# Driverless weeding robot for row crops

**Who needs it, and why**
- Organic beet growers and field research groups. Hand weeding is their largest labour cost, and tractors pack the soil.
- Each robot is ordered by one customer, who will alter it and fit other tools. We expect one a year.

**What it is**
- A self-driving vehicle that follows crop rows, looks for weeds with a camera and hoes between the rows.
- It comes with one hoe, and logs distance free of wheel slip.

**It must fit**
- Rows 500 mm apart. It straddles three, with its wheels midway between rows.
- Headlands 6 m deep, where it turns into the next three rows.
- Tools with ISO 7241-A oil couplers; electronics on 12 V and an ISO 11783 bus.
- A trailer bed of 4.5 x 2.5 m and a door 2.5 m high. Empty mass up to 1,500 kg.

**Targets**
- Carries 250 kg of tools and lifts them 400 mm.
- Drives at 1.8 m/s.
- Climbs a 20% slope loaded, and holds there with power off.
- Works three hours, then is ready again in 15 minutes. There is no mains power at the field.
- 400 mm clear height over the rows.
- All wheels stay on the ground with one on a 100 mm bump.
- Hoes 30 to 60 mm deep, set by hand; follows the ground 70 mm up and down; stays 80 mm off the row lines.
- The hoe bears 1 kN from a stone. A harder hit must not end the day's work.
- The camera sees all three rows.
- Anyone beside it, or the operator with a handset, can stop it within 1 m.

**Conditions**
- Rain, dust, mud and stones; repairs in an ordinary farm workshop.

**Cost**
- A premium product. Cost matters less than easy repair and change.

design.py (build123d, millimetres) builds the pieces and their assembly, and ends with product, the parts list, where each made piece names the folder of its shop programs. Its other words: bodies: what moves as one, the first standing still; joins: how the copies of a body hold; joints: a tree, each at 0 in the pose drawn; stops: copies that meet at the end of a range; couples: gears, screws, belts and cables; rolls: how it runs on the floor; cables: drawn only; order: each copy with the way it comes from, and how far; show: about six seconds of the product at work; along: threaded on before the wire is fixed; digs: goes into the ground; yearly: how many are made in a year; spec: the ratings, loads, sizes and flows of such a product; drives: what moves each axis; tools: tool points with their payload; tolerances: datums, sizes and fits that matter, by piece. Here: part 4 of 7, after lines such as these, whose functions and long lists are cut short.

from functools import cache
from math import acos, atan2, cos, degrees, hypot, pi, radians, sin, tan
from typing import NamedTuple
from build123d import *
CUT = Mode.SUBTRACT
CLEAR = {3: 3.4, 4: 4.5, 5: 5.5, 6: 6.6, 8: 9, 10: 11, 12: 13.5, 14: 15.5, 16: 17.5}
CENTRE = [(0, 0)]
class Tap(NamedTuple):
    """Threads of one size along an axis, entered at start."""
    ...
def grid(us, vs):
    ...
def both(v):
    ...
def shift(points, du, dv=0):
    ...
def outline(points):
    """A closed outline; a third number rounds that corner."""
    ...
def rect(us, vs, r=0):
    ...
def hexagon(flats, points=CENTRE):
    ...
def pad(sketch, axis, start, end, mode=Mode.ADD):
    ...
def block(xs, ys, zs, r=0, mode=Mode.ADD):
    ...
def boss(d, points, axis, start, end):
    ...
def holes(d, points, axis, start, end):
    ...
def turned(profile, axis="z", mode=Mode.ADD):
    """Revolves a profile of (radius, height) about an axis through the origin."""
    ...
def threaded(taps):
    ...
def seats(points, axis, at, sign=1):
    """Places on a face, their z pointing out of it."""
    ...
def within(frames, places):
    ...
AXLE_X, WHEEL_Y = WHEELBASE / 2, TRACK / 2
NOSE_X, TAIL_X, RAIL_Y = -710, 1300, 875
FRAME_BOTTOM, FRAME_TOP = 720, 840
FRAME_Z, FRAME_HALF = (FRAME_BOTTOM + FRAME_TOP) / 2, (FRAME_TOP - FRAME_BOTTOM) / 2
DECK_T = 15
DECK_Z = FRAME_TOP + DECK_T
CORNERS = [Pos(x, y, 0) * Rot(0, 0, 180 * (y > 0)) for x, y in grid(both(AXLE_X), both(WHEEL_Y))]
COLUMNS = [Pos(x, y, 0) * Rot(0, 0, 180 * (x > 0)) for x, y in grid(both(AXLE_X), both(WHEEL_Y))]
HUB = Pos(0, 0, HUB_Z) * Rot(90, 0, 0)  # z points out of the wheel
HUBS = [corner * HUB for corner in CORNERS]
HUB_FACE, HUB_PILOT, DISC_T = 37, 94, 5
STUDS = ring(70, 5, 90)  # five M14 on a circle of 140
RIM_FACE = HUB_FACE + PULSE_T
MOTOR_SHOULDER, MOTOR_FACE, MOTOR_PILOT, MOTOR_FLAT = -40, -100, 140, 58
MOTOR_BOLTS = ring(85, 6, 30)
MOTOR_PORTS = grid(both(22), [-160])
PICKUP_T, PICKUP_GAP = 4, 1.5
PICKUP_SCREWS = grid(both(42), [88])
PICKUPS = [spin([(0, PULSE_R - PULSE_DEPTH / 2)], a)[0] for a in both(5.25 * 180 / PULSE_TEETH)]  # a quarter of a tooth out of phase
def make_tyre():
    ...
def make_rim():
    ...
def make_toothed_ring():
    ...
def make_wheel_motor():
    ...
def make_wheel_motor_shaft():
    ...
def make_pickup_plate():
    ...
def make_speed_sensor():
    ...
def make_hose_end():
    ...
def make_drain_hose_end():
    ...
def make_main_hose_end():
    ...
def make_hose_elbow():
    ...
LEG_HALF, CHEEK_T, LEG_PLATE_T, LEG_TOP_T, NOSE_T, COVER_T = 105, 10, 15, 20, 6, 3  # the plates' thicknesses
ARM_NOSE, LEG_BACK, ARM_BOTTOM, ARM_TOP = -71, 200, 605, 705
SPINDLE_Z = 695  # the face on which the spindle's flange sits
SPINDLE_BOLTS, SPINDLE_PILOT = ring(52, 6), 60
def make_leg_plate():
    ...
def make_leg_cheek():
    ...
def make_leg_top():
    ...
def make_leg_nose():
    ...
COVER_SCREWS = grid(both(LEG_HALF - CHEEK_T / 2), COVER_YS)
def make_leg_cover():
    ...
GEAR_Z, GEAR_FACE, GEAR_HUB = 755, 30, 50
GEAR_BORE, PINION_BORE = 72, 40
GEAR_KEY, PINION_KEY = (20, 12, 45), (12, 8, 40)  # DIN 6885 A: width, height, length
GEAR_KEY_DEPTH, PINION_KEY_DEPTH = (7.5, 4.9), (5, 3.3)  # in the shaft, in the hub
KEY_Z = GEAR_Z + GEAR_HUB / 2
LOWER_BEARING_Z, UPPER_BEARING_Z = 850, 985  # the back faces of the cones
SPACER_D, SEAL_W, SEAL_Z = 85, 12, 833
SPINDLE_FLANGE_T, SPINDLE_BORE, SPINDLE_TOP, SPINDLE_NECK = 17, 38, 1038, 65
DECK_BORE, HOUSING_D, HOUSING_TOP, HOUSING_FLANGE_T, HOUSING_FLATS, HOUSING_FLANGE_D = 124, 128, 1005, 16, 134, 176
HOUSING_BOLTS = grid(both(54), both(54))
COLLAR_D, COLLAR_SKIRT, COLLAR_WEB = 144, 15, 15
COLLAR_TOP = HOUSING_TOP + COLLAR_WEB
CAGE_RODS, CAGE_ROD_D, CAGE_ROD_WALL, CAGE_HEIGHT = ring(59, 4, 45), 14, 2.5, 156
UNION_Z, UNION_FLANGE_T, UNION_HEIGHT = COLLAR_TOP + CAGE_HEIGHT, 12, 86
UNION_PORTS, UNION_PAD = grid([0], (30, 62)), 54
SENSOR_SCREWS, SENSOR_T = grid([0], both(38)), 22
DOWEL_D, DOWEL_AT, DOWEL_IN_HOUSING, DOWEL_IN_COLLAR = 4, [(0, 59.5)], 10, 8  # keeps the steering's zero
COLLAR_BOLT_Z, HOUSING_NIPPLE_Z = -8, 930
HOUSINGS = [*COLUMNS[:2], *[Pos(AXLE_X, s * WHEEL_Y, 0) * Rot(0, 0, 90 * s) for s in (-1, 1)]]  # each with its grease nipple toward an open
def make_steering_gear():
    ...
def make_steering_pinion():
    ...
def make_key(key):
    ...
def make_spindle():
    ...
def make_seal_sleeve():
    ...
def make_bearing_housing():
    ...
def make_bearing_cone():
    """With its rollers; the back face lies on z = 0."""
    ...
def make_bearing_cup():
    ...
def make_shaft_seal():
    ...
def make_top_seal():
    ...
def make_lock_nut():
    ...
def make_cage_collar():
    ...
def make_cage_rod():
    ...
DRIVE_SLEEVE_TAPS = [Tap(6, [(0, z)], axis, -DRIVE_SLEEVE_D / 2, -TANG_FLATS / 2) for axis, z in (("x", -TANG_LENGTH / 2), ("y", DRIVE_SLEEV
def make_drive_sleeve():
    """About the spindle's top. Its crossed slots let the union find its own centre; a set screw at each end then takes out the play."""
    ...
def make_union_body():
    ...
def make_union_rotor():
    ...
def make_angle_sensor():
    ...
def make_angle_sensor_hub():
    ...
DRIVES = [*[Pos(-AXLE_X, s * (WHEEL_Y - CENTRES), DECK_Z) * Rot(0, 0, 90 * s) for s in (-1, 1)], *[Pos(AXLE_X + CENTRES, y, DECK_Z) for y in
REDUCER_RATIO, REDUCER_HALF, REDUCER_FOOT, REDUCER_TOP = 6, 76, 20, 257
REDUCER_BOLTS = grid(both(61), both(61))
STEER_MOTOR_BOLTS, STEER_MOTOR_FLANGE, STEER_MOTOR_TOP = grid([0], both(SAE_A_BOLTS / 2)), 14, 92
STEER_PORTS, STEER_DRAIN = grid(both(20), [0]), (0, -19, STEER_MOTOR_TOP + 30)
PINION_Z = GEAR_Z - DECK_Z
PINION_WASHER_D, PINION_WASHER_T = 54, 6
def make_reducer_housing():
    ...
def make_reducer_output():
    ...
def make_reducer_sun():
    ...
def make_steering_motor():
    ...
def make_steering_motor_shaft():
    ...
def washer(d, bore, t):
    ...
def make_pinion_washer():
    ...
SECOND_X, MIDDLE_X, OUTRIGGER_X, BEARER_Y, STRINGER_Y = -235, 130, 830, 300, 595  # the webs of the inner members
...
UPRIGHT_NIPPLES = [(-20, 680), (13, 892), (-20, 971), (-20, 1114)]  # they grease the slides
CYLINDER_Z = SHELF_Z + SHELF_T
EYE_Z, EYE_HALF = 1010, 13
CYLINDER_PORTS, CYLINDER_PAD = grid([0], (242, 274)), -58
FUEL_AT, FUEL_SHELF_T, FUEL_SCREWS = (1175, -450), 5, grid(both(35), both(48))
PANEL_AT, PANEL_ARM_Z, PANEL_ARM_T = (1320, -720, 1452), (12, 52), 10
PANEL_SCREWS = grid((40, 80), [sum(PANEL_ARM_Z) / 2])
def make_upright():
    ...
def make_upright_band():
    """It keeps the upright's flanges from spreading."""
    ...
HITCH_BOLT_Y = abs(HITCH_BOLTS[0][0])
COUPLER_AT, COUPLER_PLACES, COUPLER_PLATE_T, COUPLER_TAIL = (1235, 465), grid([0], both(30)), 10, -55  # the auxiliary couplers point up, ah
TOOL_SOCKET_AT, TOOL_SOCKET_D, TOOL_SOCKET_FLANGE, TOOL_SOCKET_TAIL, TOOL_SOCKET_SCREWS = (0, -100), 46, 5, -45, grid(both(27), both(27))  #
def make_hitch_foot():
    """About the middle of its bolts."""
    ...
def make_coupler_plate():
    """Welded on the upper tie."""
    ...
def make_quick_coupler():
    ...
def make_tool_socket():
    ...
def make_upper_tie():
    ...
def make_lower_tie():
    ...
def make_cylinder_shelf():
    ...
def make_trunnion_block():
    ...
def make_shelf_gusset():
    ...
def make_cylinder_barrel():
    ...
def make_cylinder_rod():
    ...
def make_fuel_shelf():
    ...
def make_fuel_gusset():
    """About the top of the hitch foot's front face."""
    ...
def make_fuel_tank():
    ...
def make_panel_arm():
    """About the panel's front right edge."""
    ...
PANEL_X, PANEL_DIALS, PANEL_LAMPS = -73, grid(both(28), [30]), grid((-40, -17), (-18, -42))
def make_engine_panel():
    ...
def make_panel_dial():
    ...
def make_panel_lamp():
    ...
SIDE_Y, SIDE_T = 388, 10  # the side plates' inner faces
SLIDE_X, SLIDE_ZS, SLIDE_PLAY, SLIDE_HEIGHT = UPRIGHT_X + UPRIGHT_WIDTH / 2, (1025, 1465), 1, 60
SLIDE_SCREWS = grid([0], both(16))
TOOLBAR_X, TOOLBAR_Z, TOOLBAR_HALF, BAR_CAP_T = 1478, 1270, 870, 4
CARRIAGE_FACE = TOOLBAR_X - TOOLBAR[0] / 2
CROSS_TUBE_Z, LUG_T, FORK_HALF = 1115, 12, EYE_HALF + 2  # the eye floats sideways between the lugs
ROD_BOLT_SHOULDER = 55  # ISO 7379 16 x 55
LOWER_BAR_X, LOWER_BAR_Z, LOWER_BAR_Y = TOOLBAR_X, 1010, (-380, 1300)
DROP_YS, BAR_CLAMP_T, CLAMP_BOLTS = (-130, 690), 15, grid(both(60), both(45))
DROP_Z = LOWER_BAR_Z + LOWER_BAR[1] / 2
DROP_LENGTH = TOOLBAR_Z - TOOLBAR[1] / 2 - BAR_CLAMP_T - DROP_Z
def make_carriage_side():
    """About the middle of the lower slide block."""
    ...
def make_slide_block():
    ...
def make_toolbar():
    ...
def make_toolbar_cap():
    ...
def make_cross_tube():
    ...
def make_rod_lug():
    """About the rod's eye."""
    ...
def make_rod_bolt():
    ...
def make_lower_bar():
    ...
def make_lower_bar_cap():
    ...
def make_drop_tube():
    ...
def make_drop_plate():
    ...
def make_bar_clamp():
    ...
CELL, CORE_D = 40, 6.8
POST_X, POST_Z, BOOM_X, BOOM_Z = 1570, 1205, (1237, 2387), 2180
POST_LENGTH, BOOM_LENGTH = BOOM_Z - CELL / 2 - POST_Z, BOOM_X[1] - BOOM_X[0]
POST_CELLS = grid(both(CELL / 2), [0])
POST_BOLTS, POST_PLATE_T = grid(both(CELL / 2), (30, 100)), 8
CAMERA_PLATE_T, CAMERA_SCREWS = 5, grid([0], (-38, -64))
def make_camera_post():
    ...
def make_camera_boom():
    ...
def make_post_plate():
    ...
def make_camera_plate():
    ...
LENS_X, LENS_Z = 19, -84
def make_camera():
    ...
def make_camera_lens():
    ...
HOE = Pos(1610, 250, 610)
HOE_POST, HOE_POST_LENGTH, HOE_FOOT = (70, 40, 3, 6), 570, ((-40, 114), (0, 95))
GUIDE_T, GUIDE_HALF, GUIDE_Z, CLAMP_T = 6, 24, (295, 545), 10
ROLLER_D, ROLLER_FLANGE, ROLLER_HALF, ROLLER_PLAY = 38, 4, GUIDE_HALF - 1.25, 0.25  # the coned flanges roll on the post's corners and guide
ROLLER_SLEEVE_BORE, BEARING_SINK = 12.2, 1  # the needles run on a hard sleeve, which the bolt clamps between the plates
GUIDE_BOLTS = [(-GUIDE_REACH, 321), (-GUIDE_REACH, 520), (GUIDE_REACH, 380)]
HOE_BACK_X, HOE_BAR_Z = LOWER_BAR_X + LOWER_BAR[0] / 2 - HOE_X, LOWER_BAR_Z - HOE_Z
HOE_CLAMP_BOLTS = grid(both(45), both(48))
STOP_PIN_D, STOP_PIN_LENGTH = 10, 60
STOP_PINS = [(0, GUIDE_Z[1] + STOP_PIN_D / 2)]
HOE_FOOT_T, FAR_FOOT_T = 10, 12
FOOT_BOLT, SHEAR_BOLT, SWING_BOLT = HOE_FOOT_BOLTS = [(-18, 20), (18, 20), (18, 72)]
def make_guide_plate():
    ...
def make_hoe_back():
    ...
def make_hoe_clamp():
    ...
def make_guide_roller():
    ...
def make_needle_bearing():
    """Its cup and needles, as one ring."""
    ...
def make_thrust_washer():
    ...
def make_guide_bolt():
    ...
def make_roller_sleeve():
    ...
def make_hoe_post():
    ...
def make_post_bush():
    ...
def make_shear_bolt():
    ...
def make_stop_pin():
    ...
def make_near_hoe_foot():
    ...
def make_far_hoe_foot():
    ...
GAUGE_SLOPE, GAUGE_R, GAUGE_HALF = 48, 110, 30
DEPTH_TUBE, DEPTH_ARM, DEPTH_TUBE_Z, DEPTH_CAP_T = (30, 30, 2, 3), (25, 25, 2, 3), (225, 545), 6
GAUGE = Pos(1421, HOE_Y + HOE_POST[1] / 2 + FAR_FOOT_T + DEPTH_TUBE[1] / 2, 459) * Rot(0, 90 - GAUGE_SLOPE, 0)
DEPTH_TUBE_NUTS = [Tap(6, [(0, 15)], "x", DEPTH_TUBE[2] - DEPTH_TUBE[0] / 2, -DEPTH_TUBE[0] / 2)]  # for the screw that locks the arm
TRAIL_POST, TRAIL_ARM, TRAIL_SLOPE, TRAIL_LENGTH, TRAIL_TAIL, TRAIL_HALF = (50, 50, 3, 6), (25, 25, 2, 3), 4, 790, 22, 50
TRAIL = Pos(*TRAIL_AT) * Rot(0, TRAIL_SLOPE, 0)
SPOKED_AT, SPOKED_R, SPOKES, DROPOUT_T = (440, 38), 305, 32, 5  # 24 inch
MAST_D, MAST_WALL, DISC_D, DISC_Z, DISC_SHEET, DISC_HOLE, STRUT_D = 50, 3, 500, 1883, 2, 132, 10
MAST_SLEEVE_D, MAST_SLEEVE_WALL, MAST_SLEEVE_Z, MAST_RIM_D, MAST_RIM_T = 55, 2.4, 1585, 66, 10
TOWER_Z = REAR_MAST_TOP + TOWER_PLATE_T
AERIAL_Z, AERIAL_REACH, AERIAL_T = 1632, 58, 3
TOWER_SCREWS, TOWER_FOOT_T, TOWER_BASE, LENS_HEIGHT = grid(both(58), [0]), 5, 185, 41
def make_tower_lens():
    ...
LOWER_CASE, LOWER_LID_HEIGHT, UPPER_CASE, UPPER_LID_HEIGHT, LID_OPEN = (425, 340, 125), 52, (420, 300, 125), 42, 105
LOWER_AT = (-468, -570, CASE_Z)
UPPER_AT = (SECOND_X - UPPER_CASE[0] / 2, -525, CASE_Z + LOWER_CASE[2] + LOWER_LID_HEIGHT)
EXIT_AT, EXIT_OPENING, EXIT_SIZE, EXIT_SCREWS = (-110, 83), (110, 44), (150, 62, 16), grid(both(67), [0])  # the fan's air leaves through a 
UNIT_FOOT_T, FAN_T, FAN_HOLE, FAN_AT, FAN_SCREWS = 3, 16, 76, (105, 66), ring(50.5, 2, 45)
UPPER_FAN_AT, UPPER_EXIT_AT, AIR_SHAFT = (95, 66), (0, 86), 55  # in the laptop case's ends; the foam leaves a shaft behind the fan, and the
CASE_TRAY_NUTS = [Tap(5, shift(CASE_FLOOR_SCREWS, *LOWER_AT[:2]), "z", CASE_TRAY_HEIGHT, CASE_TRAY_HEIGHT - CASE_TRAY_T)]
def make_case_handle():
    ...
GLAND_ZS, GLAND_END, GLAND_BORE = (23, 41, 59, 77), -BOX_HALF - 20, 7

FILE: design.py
BATTERY_FRAME_TAPS = [Tap(8, BATTERY_BOLTS, "z", TRAY_T, 0)]  # tapped through with the tray


def make_battery_frame():
    w, d = (v / 2 + 0.3 for v in BATTERY_SIZE[:2])
    with BuildPart() as part:
        block(both(w + 15), both(d + 27), (0, TRAY_T), 8)
        block(both(w), both(d), (0, TRAY_T), 6, CUT)
        threaded(BATTERY_FRAME_TAPS)
    return part.part


RELAY_SOCKETS, RELAY_SOCKET_Y = grid(range(-50, 51, 20), (28, 58)) + [(-20, 43), (40, 43)], -67


def make_relay_box():
    with BuildPart() as part:
        block(both(65), both(55), (0, 80), 8)
        block(both(86), both(20), (0, 4), 5)
        boss(16, RELAY_SOCKETS, "y", RELAY_SOCKET_Y, -50)
        holes(CLEAR[5], RELAY_SCREWS, "z", 0, 4)
    return part.part


RADIO_STOP_SOCKET = (0, -72, 28)


def make_radio_stop_receiver():
    with BuildPart() as part:
        block(both(40), both(60), (0, 55), 8)
        block(both(56), both(20), (0, 4), 5)
        boss(16, [RADIO_STOP_SOCKET[::2]], "y", RADIO_STOP_SOCKET[1], -60)
        boss(14, [(0, 35)], "z", 55, 75)
        boss(7, [(0, 35)], "z", 75, 230)  # whip aerial
        holes(CLEAR[5], RADIO_STOP_SCREWS, "z", 0, 4)
    return part.part


def make_gland_plug():
    with BuildPart() as part:
        boss(GLAND_BORE, CENTRE, "z", -14, 0)
        boss(10, CENTRE, "z", 0, 2)
    return part.part


TIE_WIDTH, TIE_T, RAIL_TIE_XS, POST_TIE_Z = 5, 1.2, (-222, 70), 690


def cable_tie(loop, head, axis):
    with BuildPart() as part:
        pad(offset(loop, TIE_T, mode=Mode.PRIVATE) + rect(*[(v - 4, v + 4) for v in head], 1) - loop, axis, *both(TIE_WIDTH / 2))
    return part.part


def make_rail_tie():
    r = CHANNEL_R + CHANNEL_T
    return cable_tie(outline([(0, -FRAME_HALF, r), (FLANGE, -FRAME_HALF), (FLANGE, FRAME_HALF), (0, FRAME_HALF, r)]), (r + 4, -FRAME_HALF - 3), "x")


def make_post_tie():
    return cable_tie(rect(both(CELL), both(CELL / 2), 3), (0, -CELL / 2 - 3), "z")


# ---------------------------------------------------------------- standard fasteners

SOCKET_HEAD = {3: (5.5, 2.5), 4: (7, 3), 5: (8.5, 4), 6: (10, 5), 8: (13, 6), 10: (16, 8), 12: (18, 10)}  # head, key
HEX_HEAD = {5: (8, 3.5, 4.7, 6.2), 6: (10, 4, 5.2, 7), 8: (13, 5.3, 6.8, 9.5), 10: (16, 6.4, 8.4, 11.4), 12: (18, 7.5, 10.8, 14.4), 14: (21, 8.8, 12.8, 17), 16: (24, 10, 14.8, 19.6)}  # flats, head, nut, lock nut
WASHER = {8: (16, 8.4, 1.6), 12: (24, 13, 2.5)}  # outside, bore, thickness
WELD_NUT = {5: (10, 4), 6: (11, 5), 8: (14, 6.5)}  # DIN 929: flats, height

# Screws in tapped holes and weld nuts are set with medium thread lock, but for the shank's clamp bolts; through bolts have nylon-insert nuts.
FASTENERS = {
    "Wheel nut": "ISO4032 M14",
    "Wheel motor screw": "ISO4762 M12x35",
    "Pickup screw": "ISO4762 M6x16",
    "Sensor nut": "ISO4035 M12x1",
    "Spindle screw": "ISO4762 M12x35",
    "Cover screw": "ISO4017 M5x12",
    "Housing screw": "ISO4762 M10x30",
    "Collar bolt": "ISO4017 M6x16",
    "Collar dowel": "ISO2338 4x16",
    "Rotor set screw": "ISO4026 M6x12",
    "Cage screw": "ISO4762 M8x180",
    "Angle sensor screw": "ISO4762 M5x25",
    "Reducer bolt": "ISO4017 M10x35",
    "Pinion screw with thread lock": "ISO4762 M12x30",
    "Steering motor screw": "ISO4762 M12x35",
    "Guard screw with thread lock": "ISO4017 M6x12",
    "Axle cap screw": "ISO4762 M5x16",
    "Pivot screw with thread lock": "ISO4017 M16x40",
    "Tank bolt": "ISO4017 M10x45",
    "Tank nut": "ISO7040 M10",
    "Hatch screw": "ISO4017 M6x16",
    "Tank fitting screw": "ISO4762 M6x20",
    "Bell screw": "ISO4762 M10x25",
    "Coupling screw": "ISO4762 M8x20",
    "Pump screw": "ISO4762 M12x35",
    "Suction flange screw": "ISO4762 M12x80",
    "Gear pump screw": "ISO4762 M10x30",
    "Engine foot bolt": "ISO4017 M10x25",
    "Mount nut": "ISO7040 M10",
    "Silencer screw": "ISO4762 M8x20",
    "Air cleaner screw": "ISO4762 M6x16",
    "Shield screw": "ISO4762 M6x12",
    "Radiator screw": "ISO4762 M8x20",
    "Valve screw": "ISO4762 M8x20",
    "Manifold screw": "ISO4762 M6x16",
    "Hitch bolt": "ISO4017 M12x45",
    "Hitch nut": "ISO7040 M12",
    "Cylinder screw": "ISO4762 M10x55",
    "Tool socket screw": "ISO4762 M5x12",
    "Rod washer": "ISO7089 M12",
    "Rod nut": "ISO7040 M12",
    "Fuel tank screw": "ISO4762 M8x16",
    "Panel screw": "ISO4762 M6x20",
    "Slide screw": "ISO4762 M10x25",
    "Bar clamp bolt": "ISO4017 M12x130",
    "Post screw": "ISO4762 M8x50",
    "Profile washer": "ISO7089 M8",
    "Boom screw": "ISO4762 M8x60",
    "Camera plate screw": "ISO4762 M8x20",
    "Camera screw": "ISO4762 M4x12",
    "Hoe clamp bolt": "ISO4017 M10x100",
    "Guide washer": "ISO7089 M12",
    "Guide nut": "ISO7040 M12",
    "Hoe foot bolt": "ISO4017 M10x30",
    "Swing bolt with thread lock": "ISO4017 M10x60",
    "Hoe foot nut": "ISO7040 M10",
    "Shank bolt": "ISO4017 M10x20",
    "Blade screw with thread lock": "ISO10642 M6x16",
    "Depth lock screw": "ISO4017 M6x16",
    "Depth collar nut": "ISO7040 M10",
    "Crank set screw": "ISO4026 M5x6",
    "Gauge bolt": "ISO4017 M12x120",
    "Gauge washer": "ISO7089 M12",
    "Gauge nut": "ISO7040 M12",
    "Trail bolt": "ISO4762 M12x170",
    "Trail nut": "ISO7040 M12",
    "Trail tie bolt": "ISO4017 M8x160",
    "Trail tie nut": "ISO7040 M8",
    "Spoked wheel nut": "ISO4035 M10x1",
    "Encoder screw": "ISO4762 M4x12",
    "Mast screw": "ISO4762 M8x16",
    "Bridge screw": "ISO4762 M8x20",
    "Antenna screw": "ISO4762 M5x10",
    "Aerial nut": "ISO4035 M16x1.5",
    "Tower screw": "ISO4762 M5x12",
    "Tray screw": "ISO4762 M6x16",
    "Computer screw": "ISO4762 M5x16",
    "Case screw": "ISO4762 M5x16",
    "Case nut": "ISO7040 M5",
    "Stay screw": "ISO4762 M6x16",
    "Stay nut": "ISO7040 M6",
    "Fan screw": "ISO4762 M4x20",
    "Box screw": "ISO4762 M5x16",
    "Lid screw": "ISO4762 M4x25",
    "Board screw": "ISO4762 M3x6",
    "Switch screw": "ISO4762 M5x16",
    "Stop bracket screw": "ISO4762 M6x16",
    "Junction screw": "ISO4762 M4x55",
    "Battery bolt": "ISO4017 M8x200",
}


@cache
def make_fastener(designation):
    standard, size = designation.split()
    d, length = (*map(float, size.lstrip("M").split("x")), 0)[:2]
    with BuildPart() as part:
        if standard in ("ISO4762", "ISO4017", "ISO4026"):
            boss(d, CENTRE, "z", -length, 0)
        if standard == "ISO4762":
            boss(SOCKET_HEAD[d][0], CENTRE, "z", 0, d)
            pad(hexagon(SOCKET_HEAD[d][1]), "z", d / 2, d, CUT)
        elif standard == "ISO4017":
            pad(hexagon(HEX_HEAD[d][0]), "z", 0, HEX_HEAD[d][1])
        elif standard == "ISO4026":
            pad(hexagon(d / 2), "z", -d / 2, 0, CUT)
        elif standard == "ISO2338":
            turned([(0, 0), (0.4 * d, 0), (d / 2, 0.1 * d), (d / 2, length - 0.1 * d), (0.4 * d, length), (0, length)])
        elif standard == "ISO7089":
            add(washer(*WASHER[d]))
        elif standard == "ISO10642":
            turned([(0, 0), (1.12 * d, 0), (d / 2, -0.62 * d), (d / 2, -length), (0, -length)])
            pad(hexagon(2 * d / 3), "z", -d / 2, 0, CUT)
        else:
            pad(hexagon(HEX_HEAD[d][0]), "z", 0, d / 2 if standard == "ISO4035" else HEX_HEAD[d][2])
            if standard == "ISO7040":
                boss(HEX_HEAD[d][0] - 1, CENTRE, "z", 0, HEX_HEAD[d][3])
            holes(d, CENTRE, "z", 0, 2 * d)
    return part.part


def weld_nut_taps(d):
    return [Tap(d, CENTRE, "z", 0, WELD_NUT[d][1])]


def make_weld_nut(d):
    with BuildPart() as part:
        pad(hexagon(WELD_NUT[d][0]), "z", 0, WELD_NUT[d][1])
        threaded(weld_nut_taps(d))
    return part.part


def laid(piece, places):
    return [place * piece for place in places]


def fitted(name, places, frames=(Location(),)):
    return laid(make_fastener(FASTENERS[name]), within(frames, places))


# ---------------------------------------------------------------- assembly

OVER = Rot(180, 0, 0)
ROUND = Rot(0, 0, 180)
REAR_AXES = [Pos(AXLE_X, -WHEEL_Y, 0), Pos(AXLE_X, WHEEL_Y, 0)]
GUARDS = [REAR_AXES[0] * Pos(0, 0, FRAME_BOTTOM - GUARD_T / 2), REAR_AXES[1] * Pos(0, 0, FRAME_BOTTOM - GUARD_T / 2) * OVER]
DECK_MID = Pos(0, 0, FRAME_TOP + DECK_T / 2)
AXLE_CAPS = within(CORNERS[:2], [DECK_MID * Pos(0, WHEEL_Y - BEAM_END, 0)])
BEARING_SEATS = [Pos(0, 0, LOWER_BEARING_Z), Pos(0, 0, UPPER_BEARING_Z) * OVER]
UNIONS, DRIVE_SLEEVES = within(COLUMNS, [Pos(0, 0, UNION_Z)]), within(CORNERS, [Pos(0, 0, SPINDLE_TOP)])
STEER_MOTORS = [drive * Pos(0, 0, REDUCER_TOP) * Rot(0, 0, 180 * (k % 2)) for k, drive in enumerate(DRIVES)]
TANK_LID = TANK * Pos(0, 0, TANK_HEIGHT)
TANK_TOPS = [TANK_LID * Pos(*at, TANK_LID_T) for at in (FILTER_AT, FILLER_AT)]
MAIN_BANK, HITCH_BANK = Pos(MAIN_BANK_X, VALVE_Y, TRAY_Z), Pos(HITCH_BANK_X, VALVE_Y, TRAY_Z)
MANIFOLD = Pos(AXLE_X + MANIFOLD_AT[0], MANIFOLD_AT[1] - WHEEL_Y, DECK_Z)
CYLINDER, PANEL, FUEL = Pos(CYLINDER_X, 0, CYLINDER_Z), Pos(*PANEL_AT), Pos(*FUEL_AT, SHELF_Z)
UPRIGHTS = [Pos(SLIDE_X, -UPRIGHT_Y, 0), Pos(SLIDE_X, UPRIGHT_Y, 0) * ROUND]
ROD_BOLT = seats([(CYLINDER_X, EYE_Z)], "y", -FORK_HALF - LUG_T, -1)[0]
SLIDES = [Pos(SLIDE_X, s * (SIDE_Y + SIDE_T), z) * Rot(0, 0, 90 - 90 * s) for s in (-1, 1) for z in SLIDE_ZS]
POST, BOOM_END = Pos(POST_X, 0, POST_Z), Pos(BOOM_X[1], 0, BOOM_Z)
CAMERA = BOOM_END * Pos(CAMERA_PLATE_T, 0, 0)
HOE_CLAMP = HOE * Pos(HOE_BACK_X - LOWER_BAR[0], 0, HOE_BAR_Z)
DROPOUTS = [TRAIL * Pos(SPOKED_AT[0], y, SPOKED_AT[1]) for y in both(TRAIL_HALF + DROPOUT_T / 2)]
ENCODER = DROPOUTS[0] * Pos(0, DROPOUT_T / 2, 0)
DISCS = [Pos(x, 0, DISC_Z) for x in MAST_X]
AERIAL_BRACKET = Pos(MAST_X[0] - MAST_SLEEVE_D / 2, 0, AERIAL_Z)
BRIDGE_FEET = [Pos(MAST_X[1], y, FRAME_TOP) for y in both(BEARER_HOLE_Y)]
LOWER, UPPER = Pos(*LOWER_AT), Pos(*UPPER_AT)
FAN, EXIT = LOWER * Pos(LOWER_CASE[0] / 2, *FAN_AT), LOWER * Pos(EXIT_AT[0], LOWER_CASE[1] / 2, EXIT_AT[1])
FANS, EXITS = [FAN, UPPER * Pos(UPPER_CASE[0] / 2, *UPPER_FAN_AT)], [EXIT, UPPER * Pos(-UPPER_CASE[0] / 2, *UPPER_EXIT_AT) * Rot(0, 0, 90)]
JUNCTIONS = [Pos(x, JUNCTION_Y, FRAME_BOTTOM) for x in JUNCTION_XS]
BATTERY, RELAY_BOX, RADIO_STOP = (Pos(*place, TRAY_Z) for place in (BATTERY_AT, RELAY_AT, RADIO_STOP_AT))
LENS_COLOURS = {"White": "#e6e9ec", "Blue": "#1f5fb0", "Green": "#1f8f5a", "Amber": "#e09a22", "Red": "#c8262b"}
LENSES = [Pos(MAST_X[1], 0, TOWER_Z + TOWER_BASE + LENS_HEIGHT * k) for k in range(len(LENS_COLOURS))]

# Oil ports that take a hose end
WHEEL_PORTS = within(HUBS, seats(MOTOR_PORTS, "y", MOTOR_FLAT))
COLUMN_PORTS = within(UNIONS, seats(UNION_PORTS, "x", UNION_PAD))
STEERING_PORTS = [motor * port * Rot(0, 0, turn) for motor, turn in zip(STEER_MOTORS, (90, 90, 135, 45)) for port in seats(STEER_PORTS, "z", STEER_MOTOR_TOP)]
MAIN_PORTS, HITCH_PORTS = within([MAIN_BANK], seats(valve_ports(8), "z", VALVE_TOP)), within([HITCH_BANK], seats(valve_ports(2), "z", VALVE_TOP))
PUMP_PORTS = within([ENGINE], seats([PUMP_PORT], "z", PUMP_TOP) + seats([GEAR_PUMP_PORT], "z", GEAR_PUMP_HALF) + seats([GEAR_PUMP_PORT], "z", -GEAR_PUMP_HALF, -1))
LEAK_PORTS = within([ENGINE], seats([PUMP_DRAIN], "z", PUMP_TOP)) + within([TANK_LID], seats([LEAK_AT], "z", TANK_LID_T + DRAIN_BOSS_T))
FILTER_PORTS = within(TANK_TOPS[:1], seats(FILTER_INLETS, "z", FILTER_TOP))

MANIFOLD_PORTS = within([MANIFOLD], seats([MANIFOLD_PORT], "z", MANIFOLD_Z[0], -1) + seats([MANIFOLD_PORT], "z", MANIFOLD_Z[1]))
LIFT_PORTS = [CYLINDER * port * ROUND for port in seats(CYLINDER_PORTS, "x", CYLINDER_PAD, -1)]
COUPLER_PLATE = Pos(*COUPLER_AT, SHELF_Z)
COUPLERS = within([COUPLER_PLATE], seats(COUPLER_PLACES, "z", COUPLER_PLATE_T))
TOOL_SOCKET = COUPLER_PLATE * Pos(*TOOL_SOCKET_AT, COUPLER_PLATE_T)

# Pieces that carry weld nuts: where they lie, their rows of nuts, and the side that is open
NUT_HOSTS = {
    "Near rail-1": (Pos(0, -RAIL_Y, FRAME_Z), rail_nuts(-1), (0, 1, 0)),
    "Far rail-1": (Pos(0, RAIL_Y, FRAME_Z), rail_nuts(1), (0, -1, 0)),
    "Nose member-1": (Pos(NOSE_X, 0, FRAME_Z), NOSE_NUTS, (1, 0, 0)),
    "Second member-1": (Pos(SECOND_X, 0, FRAME_Z), SECOND_NUTS, (-1, 0, 0)),
    "Near bearer-1": (Pos(0, -BEARER_Y, FRAME_Z), bearer_nuts(-1), (0, 1, 0)),
    "Far bearer-1": (Pos(0, BEARER_Y, FRAME_Z), bearer_nuts(1), (0, -1, 0)),
    "Stringer-1": (Pos(0, -STRINGER_Y, FRAME_Z), STRINGER_NUTS[1:], (0, 1, 0)),
    "Stringer-2": (Pos(0, STRINGER_Y, FRAME_Z) * OVER, STRINGER_NUTS[:1], (0, -1, 0)),
    "Tank lid-1": (TANK_LID, TANK_LID_NUTS, (0, 0, -1)),
    "Case tray-1": (Pos(0, 0, FRAME_TOP), CASE_TRAY_NUTS, (0, 0, -1)),
    "Depth tube-1": (GAUGE * Pos(0, 0, DEPTH_TUBE_Z[0]), DEPTH_TUBE_NUTS, (-sin(radians(GAUGE_SLOPE)), 0, cos(radians(GAUGE_SLOPE)))),
}
HOST = {copy: frame for copy, (frame, _, _) in NUT_HOSTS.items()}
NUTS = {d: [(copy, frame * seat) for copy, (frame, rows, _) in NUT_HOSTS.items() for row in rows if row.d == d for seat in seats(row.points, row.axis, row.end, 1 if row.end > row.start else -1)] for d in WELD_NUT}
SUCTION_MITRE, TANK_WALL, PUMP_FLANGE_SEAT = TANK * Pos(PIPE_X, *STUB_AT), TANK * Pos(-TANK_T, 0, 0), ENGINE * Pos(PUMP_INLET[0], 0, -PUMP_TOP)
SUCTION_FOOT = SUCTION_MITRE * Pos(0, PIPE_LENGTH, 0) * Rot(0, 0, -90) * OVER
TANK_EARS, DRAIN_BOSS = seats(TANK_BOLTS, "z", FRAME_BOTTOM - TANK_GAP), TANK * Pos(*DRAIN_AT, 0)
TANK_WASHERS = seats(TANK_BOLTS, "z", FRAME_BOTTOM - TANK_SLEEVE_LENGTH, -1)
ROLLERS = within([HOE], seats(GUIDE_BOLTS, "y", 0))
ROLLER_ENDS = within(ROLLERS, [Location(), OVER])  # z points in from the near end, then from the far one
HOE_FOOT_SEATS = within([HOE], seats(HOE_FOOT_BOLTS, "y", -HOE_POST[1] / 2 - HOE_FOOT_T, -1))
PROFILE_SEATS = within([POST], seats(POST_BOLTS, "y", -CELL / 2, -1) + seats(POST_CELLS, "z", POST_LENGTH + CELL))
PROFILE_HEADS = within(PROFILE_SEATS, [Pos(0, 0, WASHER[8][2])])

if __name__ == "__main__":
    hose_end, elbow, lens, handle, cone, cup = make_hose_end(), make_hose_elbow(), make_tower_lens(), make_case_handle(), make_bearing_cone(), make_bearing_cup()
    nipple = make_grease_nipple()
    assembly = Compound(children=[
        # frame
        HOST["Near rail-1"] * make_near_rail(),  # Near rail-1
        HOST["Far rail-1"] * make_far_rail(),  # Far rail-1
        HOST["Nose member-1"] * make_nose_member(),  # Nose member-1
        HOST["Second member-1"] * make_second_member(),  # Second member-1
        Pos(MIDDLE_X, 0, FRAME_Z) * make_middle_member(),  # Middle member-1
        Pos(TAIL_X, 0, FRAME_Z) * make_tail_member(),  # Tail member-1
        HOST["Near bearer-1"] * make_near_bearer(),  # Near bearer-1
        HOST["Far bearer-1"] * make_far_bearer(),  # Far bearer-1
        *laid(make_outrigger(), [Pos(OUTRIGGER_X, -BEARER_Y, FRAME_Z), Pos(OUTRIGGER_X, BEARER_Y, FRAME_Z) * OVER]),  # Outrigger
        *laid(make_stringer(), [HOST["Stringer-1"], HOST["Stringer-2"]]),  # Stringer
        *laid(make_front_spine(), [Pos(0, y, FRAME_Z) for y in both(BEARER_Y)]),  # Front spine
        *laid(make_middle_spine(), [Pos(0, y, FRAME_Z) for y in both(BEARER_Y)]),  # Middle spine
        Pos(0, 0, FRAME_BOTTOM) * make_shear_plate(),  # Shear plate-1
        Pos(TORSION_X, RAIL_INNER, FRAME_Z) * Rot(90, 0, 0) * make_torsion_tube(),  # Torsion tube-1
        *laid(make_hitch_backer(), [Pos(TAIL_X - CHANNEL_T, y, FRAME_Z) for y in both(HITCH_BOLT_Y)]),  # Hitch backer
        *laid(make_weld_nut(5), [place for _, place in NUTS[5]]),  # M5 weld nut
        *laid(make_weld_nut(6), [place for _, place in NUTS[6]]),  # M6 weld nut
        *laid(make_weld_nut(8), [place for _, place in NUTS[8]]),  # M8 weld nut
        *laid(make_corner_deck(), [REAR_AXES[0] * DECK_MID, REAR_AXES[1] * DECK_MID * OVER]),  # Corner deck
        *laid(make_gear_guard(), GUARDS),  # Gear guard
        *laid(make_guard_end(), GUARDS),  # Guard end
        *fitted("Guard screw with thread lock", seats([(AXLE_X + x, s * (WHEEL_Y - y)) for s in (-1, 1) for x, y in GUARD_SCREWS], "z", FRAME_BOTTOM - GUARD_T, -1)),  # Guard screw with thread lock
        Pos(0, 0, FRAME_TOP) * make_valve_tray(),  # Valve tray-1
        Pos(0, 0, FRAME_TOP) * make_battery_tray(),  # Battery tray-1
        Pos(MAST_X[0], 0, FRAME_TOP) * make_mast_pad(),  # Mast pad-1
        *laid(make_rock_stop(), [Pos(NOSE_X, y, PIVOT_Z) for y in both(ROCK_STOP_Y)]),  # Rock stop
        BEAM * Pos(-PIVOT_HALF, 0, 0) * Rot(0, 90, 0) * make_pivot_pin(),  # Pivot pin-1
        Pos(MAST_SADDLE_X, 0, PIVOT_Z) * make_mast_saddle(),  # Mast saddle-1
        BEAM * Pos(PIVOT_HALF, 0, 0) * Rot(0, 90, 0) * make_pivot_collar(),  # Pivot collar-1
        BEAM * Pos(-PIVOT_HALF, 0, 0) * Rot(0, -90, 0) * make_pivot_cap(),  # Pivot cap-1
        *fitted("Pivot screw with thread lock", seats(CENTRE, "x", -PIVOT_HALF - PIVOT_CAP_T, -1), [BEAM]),  # Pivot screw with thread lock
        # rocking axle
        BEAM * make_axle_trough(),  # Axle trough-1
        *laid(make_axle_deck(), within(CORNERS[:2], [DECK_MID])),  # Axle deck
        Pos(-AXLE_X, 0, FRAME_TOP) * make_axle_lid(),  # Axle lid-1
        *laid(make_axle_cap(), AXLE_CAPS),  # Axle cap
        *fitted("Axle cap screw", seats(BEAM_CAP_SCREWS, "y", -BEAM_CAP_T, -1), AXLE_CAPS),  # Axle cap screw
        BEAM * Rot(0, 90, 0) * make_pivot_tube(),  # Pivot tube-1
        BEAM * Pos(0, 0, PIVOT_TUBE_D / 2) * nipple,  # Grease nipple-1
        *laid(make_pivot_bush(), [BEAM * Pos(s * PIVOT_TUBE_HALF, 0, 0) * Rot(0, 90 * s, 0) for s in (-1, 1)]),  # Pivot bush
        # steering columns
        *laid(make_bearing_housing(), within(HOUSINGS, [Pos(0, 0, DECK_Z)])),  # Bearing housing
        *laid(nipple, within(HOUSINGS, seats([(0, HOUSING_NIPPLE_Z)], "x", 0.05 - HOUSING_D / 2, -1))),  # Housing nipple
        *fitted("Collar dowel", seats(DOWEL_AT, "z", HOUSING_TOP - DOWEL_IN_HOUSING), HOUSINGS),  # Collar dowel
        *fitted("Housing screw", seats(HOUSING_BOLTS, "z", DECK_Z + HOUSING_FLANGE_T), COLUMNS),  # Housing screw
        *laid(cup, within(COLUMNS, BEARING_SEATS)),  # Bearing cup
        *laid(cone, within(COLUMNS, BEARING_SEATS)),  # Bearing cone
        *laid(make_shaft_seal(), within(COLUMNS, [Pos(0, 0, SEAL_Z)])),  # Shaft seal
        *laid(make_seal_sleeve(), within(COLUMNS, [Pos(0, 0, GEAR_Z + GEAR_HUB)])),  # Seal sleeve
        *laid(make_spindle(), within(CORNERS, [Pos(0, 0, SPINDLE_Z)])),  # Spindle
        *laid(make_steering_gear(), within(CORNERS, [Pos(0, 0, GEAR_Z)])),  # Steering gear
        *laid(make_key(GEAR_KEY), within(CORNERS, [Pos(GEAR_BORE / 2 - GEAR_KEY_DEPTH[0], 0, KEY_Z)])),  # Gear key
        *laid(make_lock_nut(), within(COLUMNS, [Pos(0, 0, UPPER_BEARING_Z)])),  # Bearing lock nut
        *laid(make_cage_collar(), within(HOUSINGS, [Pos(0, 0, HOUSING_TOP)])),  # Cage collar
        *laid(make_top_seal(), within(COLUMNS, [Pos(0, 0, COLLAR_TOP) * OVER])),  # Top seal
        *fitted("Collar bolt", [p for s in (-1, 1) for p in seats([(0, HOUSING_TOP + COLLAR_BOLT_Z)], "x", s * COLLAR_D / 2, s)], HOUSINGS),  # Collar bolt
        *fitted("Rotor set screw", [p for tap in DRIVE_SLEEVE_TAPS for p in seats(tap.points, tap.axis, tap.end - 12, -1)], DRIVE_SLEEVES),  # Rotor set screw
        *laid(make_cage_rod(), within(COLUMNS, seats(CAGE_RODS, "z", COLLAR_TOP))),  # Cage rod
        *fitted("Cage screw", seats(CAGE_RODS, "z", UNION_FLANGE_T), UNIONS),  # Cage screw
        *laid(make_drive_sleeve(), DRIVE_SLEEVES),  # Drive sleeve
        *laid(make_union_body(), UNIONS),  # Union body
        *laid(make_union_rotor(), within(CORNERS, [Pos(0, 0, UNION_Z)])),  # Union rotor
        *laid(make_angle_sensor(), within(UNIONS, [Pos(0, 0, UNION_HEIGHT)])),  # Angle sensor
        *laid(make_angle_sensor_hub(), within(CORNERS, [Pos(0, 0, UNION_Z + UNION_HEIGHT)])),  # Angle sensor hub
        *fitted("Angle sensor screw", seats(SENSOR_SCREWS, "z", UNION_HEIGHT + SENSOR_T - 6), UNIONS),  # Angle sensor screw
        # steering drives
        *laid(make_reducer_housing(), DRIVES),  # Reducer housing
        *laid(make_reducer_output(), DRIVES),  # Reducer output
        *laid(make_reducer_sun(), DRIVES),  # Reducer sun
        *fitted("Reducer bolt", seats(REDUCER_BOLTS, "z", REDUCER_FOOT), DRIVES),  # Reducer bolt
        *laid(make_steering_pinion(), within(DRIVES, [Pos(0, 0, PINION_Z)])),  # Steering pinion
        *laid(make_key(PINION_KEY), within(DRIVES, [Pos(PINION_BORE / 2 - PINION_KEY_DEPTH[0], 0, KEY_Z - DECK_Z)])),  # Pinion key
        *laid(make_pinion_washer(), within(DRIVES, [Pos(0, 0, PINION_Z - PINION_WASHER_T)])),  # Pinion washer
        *fitted("Pinion screw with thread lock", seats(CENTRE, "z", PINION_Z - PINION_WASHER_T, -1), DRIVES),  # Pinion screw with thread lock
        *laid(make_steering_motor(), STEER_MOTORS),  # Steering motor
        *laid(make_steering_motor_shaft(), STEER_MOTORS),  # Steering motor shaft
        *fitted("Steering motor screw", seats(STEER_MOTOR_BOLTS, "z", STEER_MOTOR_FLANGE), STEER_MOTORS),  # Steering motor screw
        *laid(hose_end, COLUMN_PORTS),  # Column hose end
        *laid(elbow, STEERING_PORTS),  # Steering hose elbow
        # legs and wheels
        *laid(make_leg_plate(), within(HUBS, [Pos(0, 0, MOTOR_FACE)])),  # Leg plate
        *laid(make_leg_cheek(), within(CORNERS, [Pos(x, 0, ARM_BOTTOM) for x in both(LEG_HALF - CHEEK_T / 2)])),  # Leg cheek
        *laid(make_leg_top(), within(CORNERS, [Pos(0, 0, SPINDLE_Z)])),  # Leg top
        *laid(make_leg_nose(), within(CORNERS, [Pos(0, ARM_NOSE, ARM_BOTTOM)])),  # Leg nose
        *laid(make_leg_cover(), within(CORNERS, [Pos(0, 0, ARM_BOTTOM)])),  # Leg cover
        *fitted("Cover screw", seats(COVER_SCREWS, "z", ARM_BOTTOM - COVER_T, -1), CORNERS),  # Cover screw
        *fitted("Spindle screw", seats(SPINDLE_BOLTS, "z", SPINDLE_Z - LEG_TOP_T, -1), CORNERS),  # Spindle screw
        *laid(make_wheel_motor(), HUBS),  # Wheel motor
        *laid(make_wheel_motor_shaft(), HUBS),  # Wheel motor shaft
        *fitted("Wheel motor screw", seats(MOTOR_BOLTS, "z", MOTOR_FACE - LEG_PLATE_T, -1), HUBS),  # Wheel motor screw
        *laid(hose_end, WHEEL_PORTS),  # Wheel hose end
        *laid(make_pickup_plate(), within(HUBS, [Pos(0, 0, MOTOR_SHOULDER)])),  # Pickup plate
        *fitted("Pickup screw", seats(PICKUP_SCREWS, "z", MOTOR_SHOULDER + PICKUP_T), HUBS),  # Pickup screw
        *laid(make_speed_sensor(), within(HUBS, seats(PICKUPS, "z", 0))),  # Speed sensor
        *fitted("Sensor nut", seats(PICKUPS, "z", MOTOR_SHOULDER + PICKUP_T) + seats(PICKUPS, "z", MOTOR_SHOULDER, -1), HUBS),  # Sensor nut
        *laid(make_toothed_ring(), within(HUBS, [Pos(0, 0, HUB_FACE)])),  # Toothed ring
        *laid(make_rim(), HUBS),  # Rim
        *laid(make_tyre(), [Pos(x, y, 0) * HUB for x, y in grid(both(AXLE_X), both(WHEEL_Y))]),  # Tyre
        *fitted("Wheel nut", seats(STUDS, "z", RIM_FACE + DISC_T), HUBS),  # Wheel nut
        # oil tank
        TANK * make_tank_trough(),  # Tank trough-1
        *laid(make_tank_end(), [TANK * Pos(0, y, 0) for y in both(TANK_HALF - TANK_T / 2)]),  # Tank end
        TANK_LID * make_tank_lid(),  # Tank lid-1
        TANK_LID * Pos(*LEAK_AT, TANK_LID_T) * make_leak_oil_boss(),  # Leak oil boss-1
        TANK_LID * Pos(*LEAK_AT, 0) * OVER * make_leak_oil_pipe(),  # Leak oil pipe-1
        SUCTION_MITRE * Plane.YZ.location * make_suction_stub(),  # Suction stub-1
        SUCTION_MITRE * Rot(-90, 0, 0) * make_suction_pipe(),  # Suction pipe-1
        SUCTION_FOOT * make_suction_foot(),  # Suction foot-1
        SUCTION_FOOT * Pos(0, 0, FOOT_LENGTH - TANK_T) * make_vortex_plate(),  # Vortex plate-1
        TANK * Pos(PIPE_X, SADDLE_Y, STUB_AT[1]) * make_pipe_saddle(),  # Pipe saddle-1
        TANK * Pos(0, BAFFLE_Y, 0) * make_tank_baffle(),  # Tank baffle-1
        DRAIN_BOSS * make_drain_boss(),  # Drain boss-1
        DRAIN_BOSS * Pos(0, 0, -DRAIN_BOSS_T) * OVER * make_drain_plug(),  # Drain plug-1
        *laid(make_chafe_strip(), [TANK * Pos(0, y, 0) for y in STRIP_YS]),  # Chafe strip
        *laid(make_suction_clamp(), [TANK * Pos(STUB_REACH - CLIP_LENGTH, *STUB_AT) * Rot(0, 90, 0), ENGINE * Pos(*PUMP_INLET) * Rot(-90, 0, 0)]),  # Suction clamp
        TANK_WALL * Pos(0, *HATCH_AT) * make_hatch_ring(),  # Hatch ring-1
        TANK_WALL * Pos(0, *LEVEL_AT) * make_switch_pad(),  # Switch pad-1
        TANK_WALL * Pos(0, *SIGHT_AT) * make_gauge_pad(),  # Gauge pad-1
        TANK * Pos(0, *HATCH_AT) * make_hatch_gasket(),  # Hatch gasket-1
        TANK * Pos(HATCH_X, *HATCH_AT) * make_tank_hatch(),  # Tank hatch-1
        *fitted("Hatch screw", seats(shift(HATCH_SCREWS, *HATCH_AT), "x", HATCH_X + HATCH_T) + seats(shift(LEVEL_SCREWS, *LEVEL_AT), "x", 6), [TANK]),  # Hatch screw
        TANK * Pos(0, *LEVEL_AT) * make_level_switch(),  # Oil level switch-1
        TANK * Pos(0, *SIGHT_AT) * make_sight_gauge(),  # Sight gauge-1
        *laid(make_banjo_bolt(), within([TANK], seats(shift(SIGHT_SCREWS, *SIGHT_AT), "x", 16))),  # Banjo bolt
        TANK_TOPS[0] * make_return_filter(),  # Return filter-1
        TANK_TOPS[1] * make_filler_breather(),  # Filler breather-1
        *fitted("Tank fitting screw", seats(TANK_TOP_SCREWS, "z", 8), TANK_TOPS),  # Tank fitting screw
        *laid(make_tank_cushion(), TANK_EARS + within(TANK_EARS, [Pos(0, 0, -TANK_LID_T) * OVER])),  # Tank cushion
        *laid(make_tank_sleeve(), seats(TANK_BOLTS, "z", FRAME_BOTTOM, -1)),  # Tank sleeve
        *laid(make_tank_washer(), TANK_WASHERS),  # Tank washer
        *fitted("Tank bolt", [Pos(0, 0, TANK_WASHER_T)], TANK_WASHERS),  # Tank bolt
        *fitted("Tank nut", seats(TANK_BOLTS, "z", FRAME_BOTTOM + CHANNEL_T)),  # Tank nut
        # engine and pumps
        ENGINE * make_engine(),  # Engine-1
        ENGINE * make_crankshaft(),  # Crankshaft-1
        ENGINE * make_pump_coupling(),  # Pump coupling-1
        *fitted("Coupling screw", seats(COUPLING_BOLTS, "x", FLYWHEEL - COUPLING_T, -1), [ENGINE]),  # Coupling screw
        ENGINE * make_bell_housing(),  # Bell housing-1
        *fitted("Bell screw", seats(BELL_BOLTS, "x", BACK_PLATE - BELL_FLANGE, -1), [ENGINE]),  # Bell screw
        ENGINE * make_main_pump(),  # Main pump-1
        ENGINE * make_main_pump_shaft(),  # Main pump shaft-1
        *fitted("Pump screw", seats(PUMP_BOLTS, "x", PUMP_FACE - PUMP_FLANGE, -1), [ENGINE]),  # Pump screw
        PUMP_FLANGE_SEAT * make_suction_elbow(),  # Suction hose elbow-1
        *fitted("Suction flange screw", seats(INLET_SCREWS, "z", -INLET_HEIGHT, -1), [PUMP_FLANGE_SEAT]),  # Suction flange screw
        ENGINE * make_gear_pump(),  # Gear pump-1
        ENGINE * make_gear_pump_shaft(),  # Gear pump shaft-1
        *fitted("Gear pump screw", seats(GEAR_PUMP_BOLTS, "x", PUMP_END - GEAR_PUMP_FLANGE, -1), [ENGINE]),  # Gear pump screw
        *laid(make_engine_foot(), ENGINE_FEET),  # Engine foot
        *fitted("Engine foot bolt", seats(ENGINE_FOOT_BOLTS, "y", ENGINE_FOOT_T), ENGINE_FEET),  # Engine foot bolt
        *laid(make_engine_mount(), seats(grid(MOUNT_XS, both(BEARER_HOLE_Y)), "z", FRAME_TOP)),  # Engine mount
        *fitted("Mount nut", seats(grid(MOUNT_XS, both(BEARER_HOLE_Y)), "z", FRAME_TOP - CHANNEL_T, -1) + seats(grid(MOUNT_XS, both(BEARER_HOLE_Y)), "z", ENGINE_FOOT_Z + ENGINE_FOOT_T)),  # Mount nut
        ENGINE * Pos(*EXHAUST_AT, EXHAUST_Z) * make_silencer(),  # Silencer-1
        *fitted("Silencer screw", seats(shift(EXHAUST_BOLTS, *EXHAUST_AT), "z", EXHAUST_Z + 8), [ENGINE]),  # Silencer screw
        ENGINE * Pos(*AIR_CLEANER_AT, AIR_CLEANER_Z) * make_air_cleaner(),  # Air cleaner-1
        *fitted("Air cleaner screw", seats(shift(AIR_CLEANER_BOLTS, *AIR_CLEANER_AT), "z", AIR_CLEANER_Z + 5), [ENGINE]),  # Air cleaner screw
        ENGINE * Pos(*SHIELD_AT) * make_heat_shield(),  # Heat shield-1
        *fitted("Shield screw", seats(SHIELD_SCREWS, "z", SHIELD_T), [ENGINE * Pos(*SHIELD_AT)]),  # Shield screw
        Pos(RADIATOR_X, 0, FRAME_TOP) * make_radiator(),  # Radiator-1
        ENGINE * seats(FAN_AXIS, "x", RADIATOR_X - RADIATOR_HALF - ENGINE_X, -1)[0] * make_fan_seal(),  # Fan seal-1
        *fitted("Radiator screw", seats(shift(RADIATOR_BOLTS, RADIATOR_X), "z", FRAME_TOP + 5)),  # Radiator screw
        # valves
        MAIN_BANK * make_valve_bank(8, MAIN_BANK_TAPS),  # Main valve bank-1
        MAIN_BANK * make_valve_actuators(8),  # Main valve actuators-1
        HITCH_BANK * make_valve_bank(2, HITCH_BANK_TAPS),  # Hitch valve bank-1
        HITCH_BANK * make_valve_actuators(2),  # Hitch valve actuators-1
        *fitted("Valve screw", seats(VALVE_BOLTS, "z", FRAME_TOP, -1)),  # Valve screw
        MANIFOLD * make_manifold_bracket(),  # Manifold bracket-1
        MANIFOLD * make_check_valve(),  # Check valve-1
        *fitted("Manifold screw", seats(MANIFOLD_SCREWS, "y", MANIFOLD_T) + seats(MANIFOLD_FOOT_SCREWS, "z", MANIFOLD_T), [MANIFOLD]),  # Manifold screw
        *laid(hose_end, MAIN_PORTS[2:] + HITCH_PORTS),  # Valve hose end
        *laid(hose_end, [PUMP_PORTS[1], FILTER_PORTS[0], *MANIFOLD_PORTS]),  # Line hose end
        *laid(make_main_hose_end(), [PUMP_PORTS[0], PUMP_PORTS[2], FILTER_PORTS[1], *MAIN_PORTS[:2]]),  # Main hose end
        *laid(make_drain_hose_end(), LEAK_PORTS),  # Drain hose end
        # hitch mast
        *laid(make_upright(), within(UPRIGHTS, [Pos(0, 0, UPRIGHT_Z[0])])),  # Upright
        *laid(make_upright_band(), within(UPRIGHTS, [Pos(0, 0, z) for z in BAND_ZS])),  # Upright band
        *laid(nipple, within(UPRIGHTS, seats(UPRIGHT_NIPPLES, "y", 0, -1))),  # Slide nipple
        *laid(make_hitch_foot(), [Pos(TAIL_X + FOOT_T / 2, y, FRAME_Z) * Rot(0, 0, 180 * (y < 0)) for y, _ in HITCH_BOLTS[::2]]),  # Hitch foot
        Pos(UPRIGHT_X - TIE[0] / 2, 0, SHELF_Z - TIE[1] / 2) * make_upper_tie(),  # Upper tie-1
        Pos(UPRIGHT_X - LOW_TIE[0] / 2, 0, FOOT_Z[0] - LOW_TIE[1] / 2) * make_lower_tie(),  # Lower tie-1
        Pos(CYLINDER_X, 0, SHELF_Z) * make_cylinder_shelf(),  # Cylinder shelf-1
        *laid(make_shelf_gusset(), [Pos(UPRIGHT_X, y, SHELF_Z) for y in both(60)]),  # Shelf gusset
        FUEL * make_fuel_shelf(),  # Fuel shelf-1
        Pos(TAIL_X, -515, FOOT_Z[1]) * make_fuel_gusset(),  # Fuel gusset-1
        COUPLER_PLATE * make_coupler_plate(),  # Coupler plate-1
        PANEL * make_panel_arm(),  # Panel arm-1
        *fitted("Hitch bolt", seats(HITCH_BOLTS, "x", UPRIGHT_X)),  # Hitch bolt
        *fitted("Hitch nut", seats(HITCH_BOLTS, "x", TAIL_X - CHANNEL_T - BACKER_T, -1)),  # Hitch nut
        CYLINDER * make_cylinder_barrel(),  # Cylinder barrel-1
        CYLINDER * make_cylinder_rod(),  # Cylinder rod-1

        *laid(make_trunnion_block(), [CYLINDER * Pos(0, y, 0) for y in both(TRUNNION_Y)]),  # Trunnion block
        *fitted("Cylinder screw", seats(CYLINDER_BOLTS, "z", TRUNNION_BLOCK[2]), [CYLINDER]),  # Cylinder screw
        *laid(elbow, LIFT_PORTS),  # Lift hose elbow
        *laid(make_quick_coupler(), COUPLERS),  # Quick coupler
        TOOL_SOCKET * make_tool_socket(),  # Tool socket-1
        *fitted("Tool socket screw", seats(TOOL_SOCKET_SCREWS, "z", TOOL_SOCKET_FLANGE), [TOOL_SOCKET]),  # Tool socket screw
        FUEL * Pos(0, 0, FUEL_SHELF_T) * make_fuel_tank(),  # Fuel tank-1
        *fitted("Fuel tank screw", seats(FUEL_SCREWS, "z", 0, -1), [FUEL]),  # Fuel tank screw
        PANEL * make_engine_panel(),  # Engine panel-1
        *laid(make_panel_dial(), [PANEL * Pos(PANEL_X + x, 0, z) for x, z in PANEL_DIALS]),  # Panel dial
        *laid(make_panel_lamp(), [PANEL * Pos(PANEL_X + x, 0, z) for x, z in PANEL_LAMPS]),  # Panel lamp
        *fitted("Panel screw", seats(PANEL_SCREWS, "x", PANEL_ARM_T), [PANEL]),  # Panel screw
        # carriage
        *laid(make_carriage_side(), [Pos(SLIDE_X, y, SLIDE_ZS[0]) for y in both(SIDE_Y + SIDE_T / 2)]),  # Carriage side
        *laid(make_slide_block(), SLIDES),  # Slide block
        *fitted("Slide screw", seats(SLIDE_SCREWS, "y", -SIDE_T, -1), SLIDES),  # Slide screw
        Pos(CARRIAGE_FACE - TIE[0] / 2, 0, CROSS_TUBE_Z) * make_cross_tube(),  # Cross tube-1
        *laid(make_rod_lug(), [Pos(CYLINDER_X, y, EYE_Z) for y in both(FORK_HALF + LUG_T / 2)]),  # Rod lug
        ROD_BOLT * make_rod_bolt(),  # Rod bolt-1
        *fitted("Rod washer", seats(CENTRE, "z", -ROD_BOLT_SHOULDER, -1), [ROD_BOLT]),  # Rod washer
        *fitted("Rod nut", seats(CENTRE, "z", -ROD_BOLT_SHOULDER - WASHER[12][2], -1), [ROD_BOLT]),  # Rod nut
        Pos(TOOLBAR_X, 0, TOOLBAR_Z) * make_toolbar(),  # Toolbar-1
        *laid(make_toolbar_cap(), [Pos(TOOLBAR_X, s * TOOLBAR_HALF, TOOLBAR_Z) * Rot(0, 0, 90 + 90 * s) * Rot(90, 0, 0) for s in (-1, 1)]),  # Toolbar cap
        Pos(LOWER_BAR_X, 0, LOWER_BAR_Z) * make_lower_bar(),  # Lower bar-1
        *laid(make_lower_bar_cap(), [Pos(LOWER_BAR_X, y, LOWER_BAR_Z) * Rot(0, 0, 180 * (y > 0)) * Rot(90, 0, 0) for y in LOWER_BAR_Y]),  # Lower bar cap
        *laid(make_drop_tube(), [Pos(TOOLBAR_X, y, DROP_Z) for y in DROP_YS]),  # Drop tube
        *laid(make_drop_plate(), [Pos(TOOLBAR_X, y, DROP_Z + DROP_LENGTH) for y in DROP_YS]),  # Drop plate
        *laid(make_bar_clamp(), [Pos(TOOLBAR_X, y, TOOLBAR_Z + TOOLBAR[1] / 2) for y in DROP_YS]),  # Bar clamp
        *fitted("Bar clamp bolt", seats(CLAMP_BOLTS, "z", TOOLBAR_Z + TOOLBAR[1] / 2 + BAR_CLAMP_T), [Pos(TOOLBAR_X, y, 0) for y in DROP_YS]),  # Bar clamp bolt
        # camera boom
        POST * Pos(0, CELL / 2, 0) * make_post_plate(),  # Post plate-1
        POST * make_camera_post(),  # Camera post-1
        *fitted("Profile washer", PROFILE_SEATS),  # Profile washer
        *fitted("Post screw", PROFILE_HEADS[:4]),  # Post screw
        Pos(BOOM_X[0], 0, BOOM_Z) * make_camera_boom(),  # Camera boom-1
        *fitted("Boom screw", PROFILE_HEADS[4:]),  # Boom screw
        BOOM_END * make_camera_plate(),  # Camera plate-1
        *fitted("Camera plate screw", seats(CENTRE, "x", 0), [CAMERA]),  # Camera plate screw
        CAMERA * make_camera(),  # Camera-1
        CAMERA * Pos(LENS_X, 0, LENS_Z) * make_camera_lens(),  # Camera lens-1
        *fitted("Camera screw", seats(CAMERA_SCREWS, "x", 0, -1), [BOOM_END]),  # Camera screw
        # hoe element
        HOE * Pos(HOE_BACK_X, 0, HOE_BAR_Z) * make_hoe_back(),  # Hoe back-1
        HOE_CLAMP * make_hoe_clamp(),  # Hoe clamp-1
        *fitted("Hoe clamp bolt", seats(HOE_CLAMP_BOLTS, "x", -CLAMP_T, -1), [HOE_CLAMP]),  # Hoe clamp bolt
        *laid(make_guide_plate(), [HOE * Pos(0, y, 0) for y in both(GUIDE_HALF + GUIDE_T / 2)]),  # Guide plate
        *laid(make_guide_roller(), ROLLERS),  # Guide roller
        *laid(make_needle_bearing(), within(ROLLER_ENDS, [Pos(0, 0, BEARING_SINK - ROLLER_HALF)])),  # Needle bearing
        *laid(make_thrust_washer(), within(ROLLER_ENDS, [Pos(0, 0, -GUIDE_HALF)])),  # Thrust washer
        *laid(make_roller_sleeve(), within(ROLLERS, [Pos(0, 0, -GUIDE_HALF)])),  # Roller sleeve
        *laid(make_guide_bolt(), within(ROLLERS, [Pos(0, 0, -GUIDE_HALF - GUIDE_T) * OVER])),  # Guide bolt
        *fitted("Guide washer", [Pos(0, 0, GUIDE_HALF + GUIDE_T)], ROLLERS),  # Guide washer
        *fitted("Guide nut", [Pos(0, 0, GUIDE_HALF + GUIDE_T + WASHER[12][2])], ROLLERS),  # Guide nut
        HOE * make_hoe_post(),  # Hoe post-1
        *laid(make_post_bush(), within([HOE], seats([SHEAR_BOLT, SWING_BOLT], "y", -HOE_POST[1] / 2))),  # Post bush
        *laid(make_stop_pin(), within([HOE], seats(STOP_PINS, "y", -STOP_PIN_LENGTH / 2))),  # Stop pin
        HOE * Pos(0, -HOE_POST[1] / 2 - HOE_FOOT_T, 0) * make_near_hoe_foot(),  # Near hoe foot-1
        HOE * Pos(0, HOE_POST[1] / 2, 0) * make_far_hoe_foot(),  # Far hoe foot-1
        *fitted("Hoe foot bolt", HOE_FOOT_SEATS[:1]),  # Hoe foot bolt
        HOE_FOOT_SEATS[1] * make_shear_bolt(),  # Shear bolt-1
        *fitted("Swing bolt with thread lock", HOE_FOOT_SEATS[2:]),  # Swing bolt with thread lock
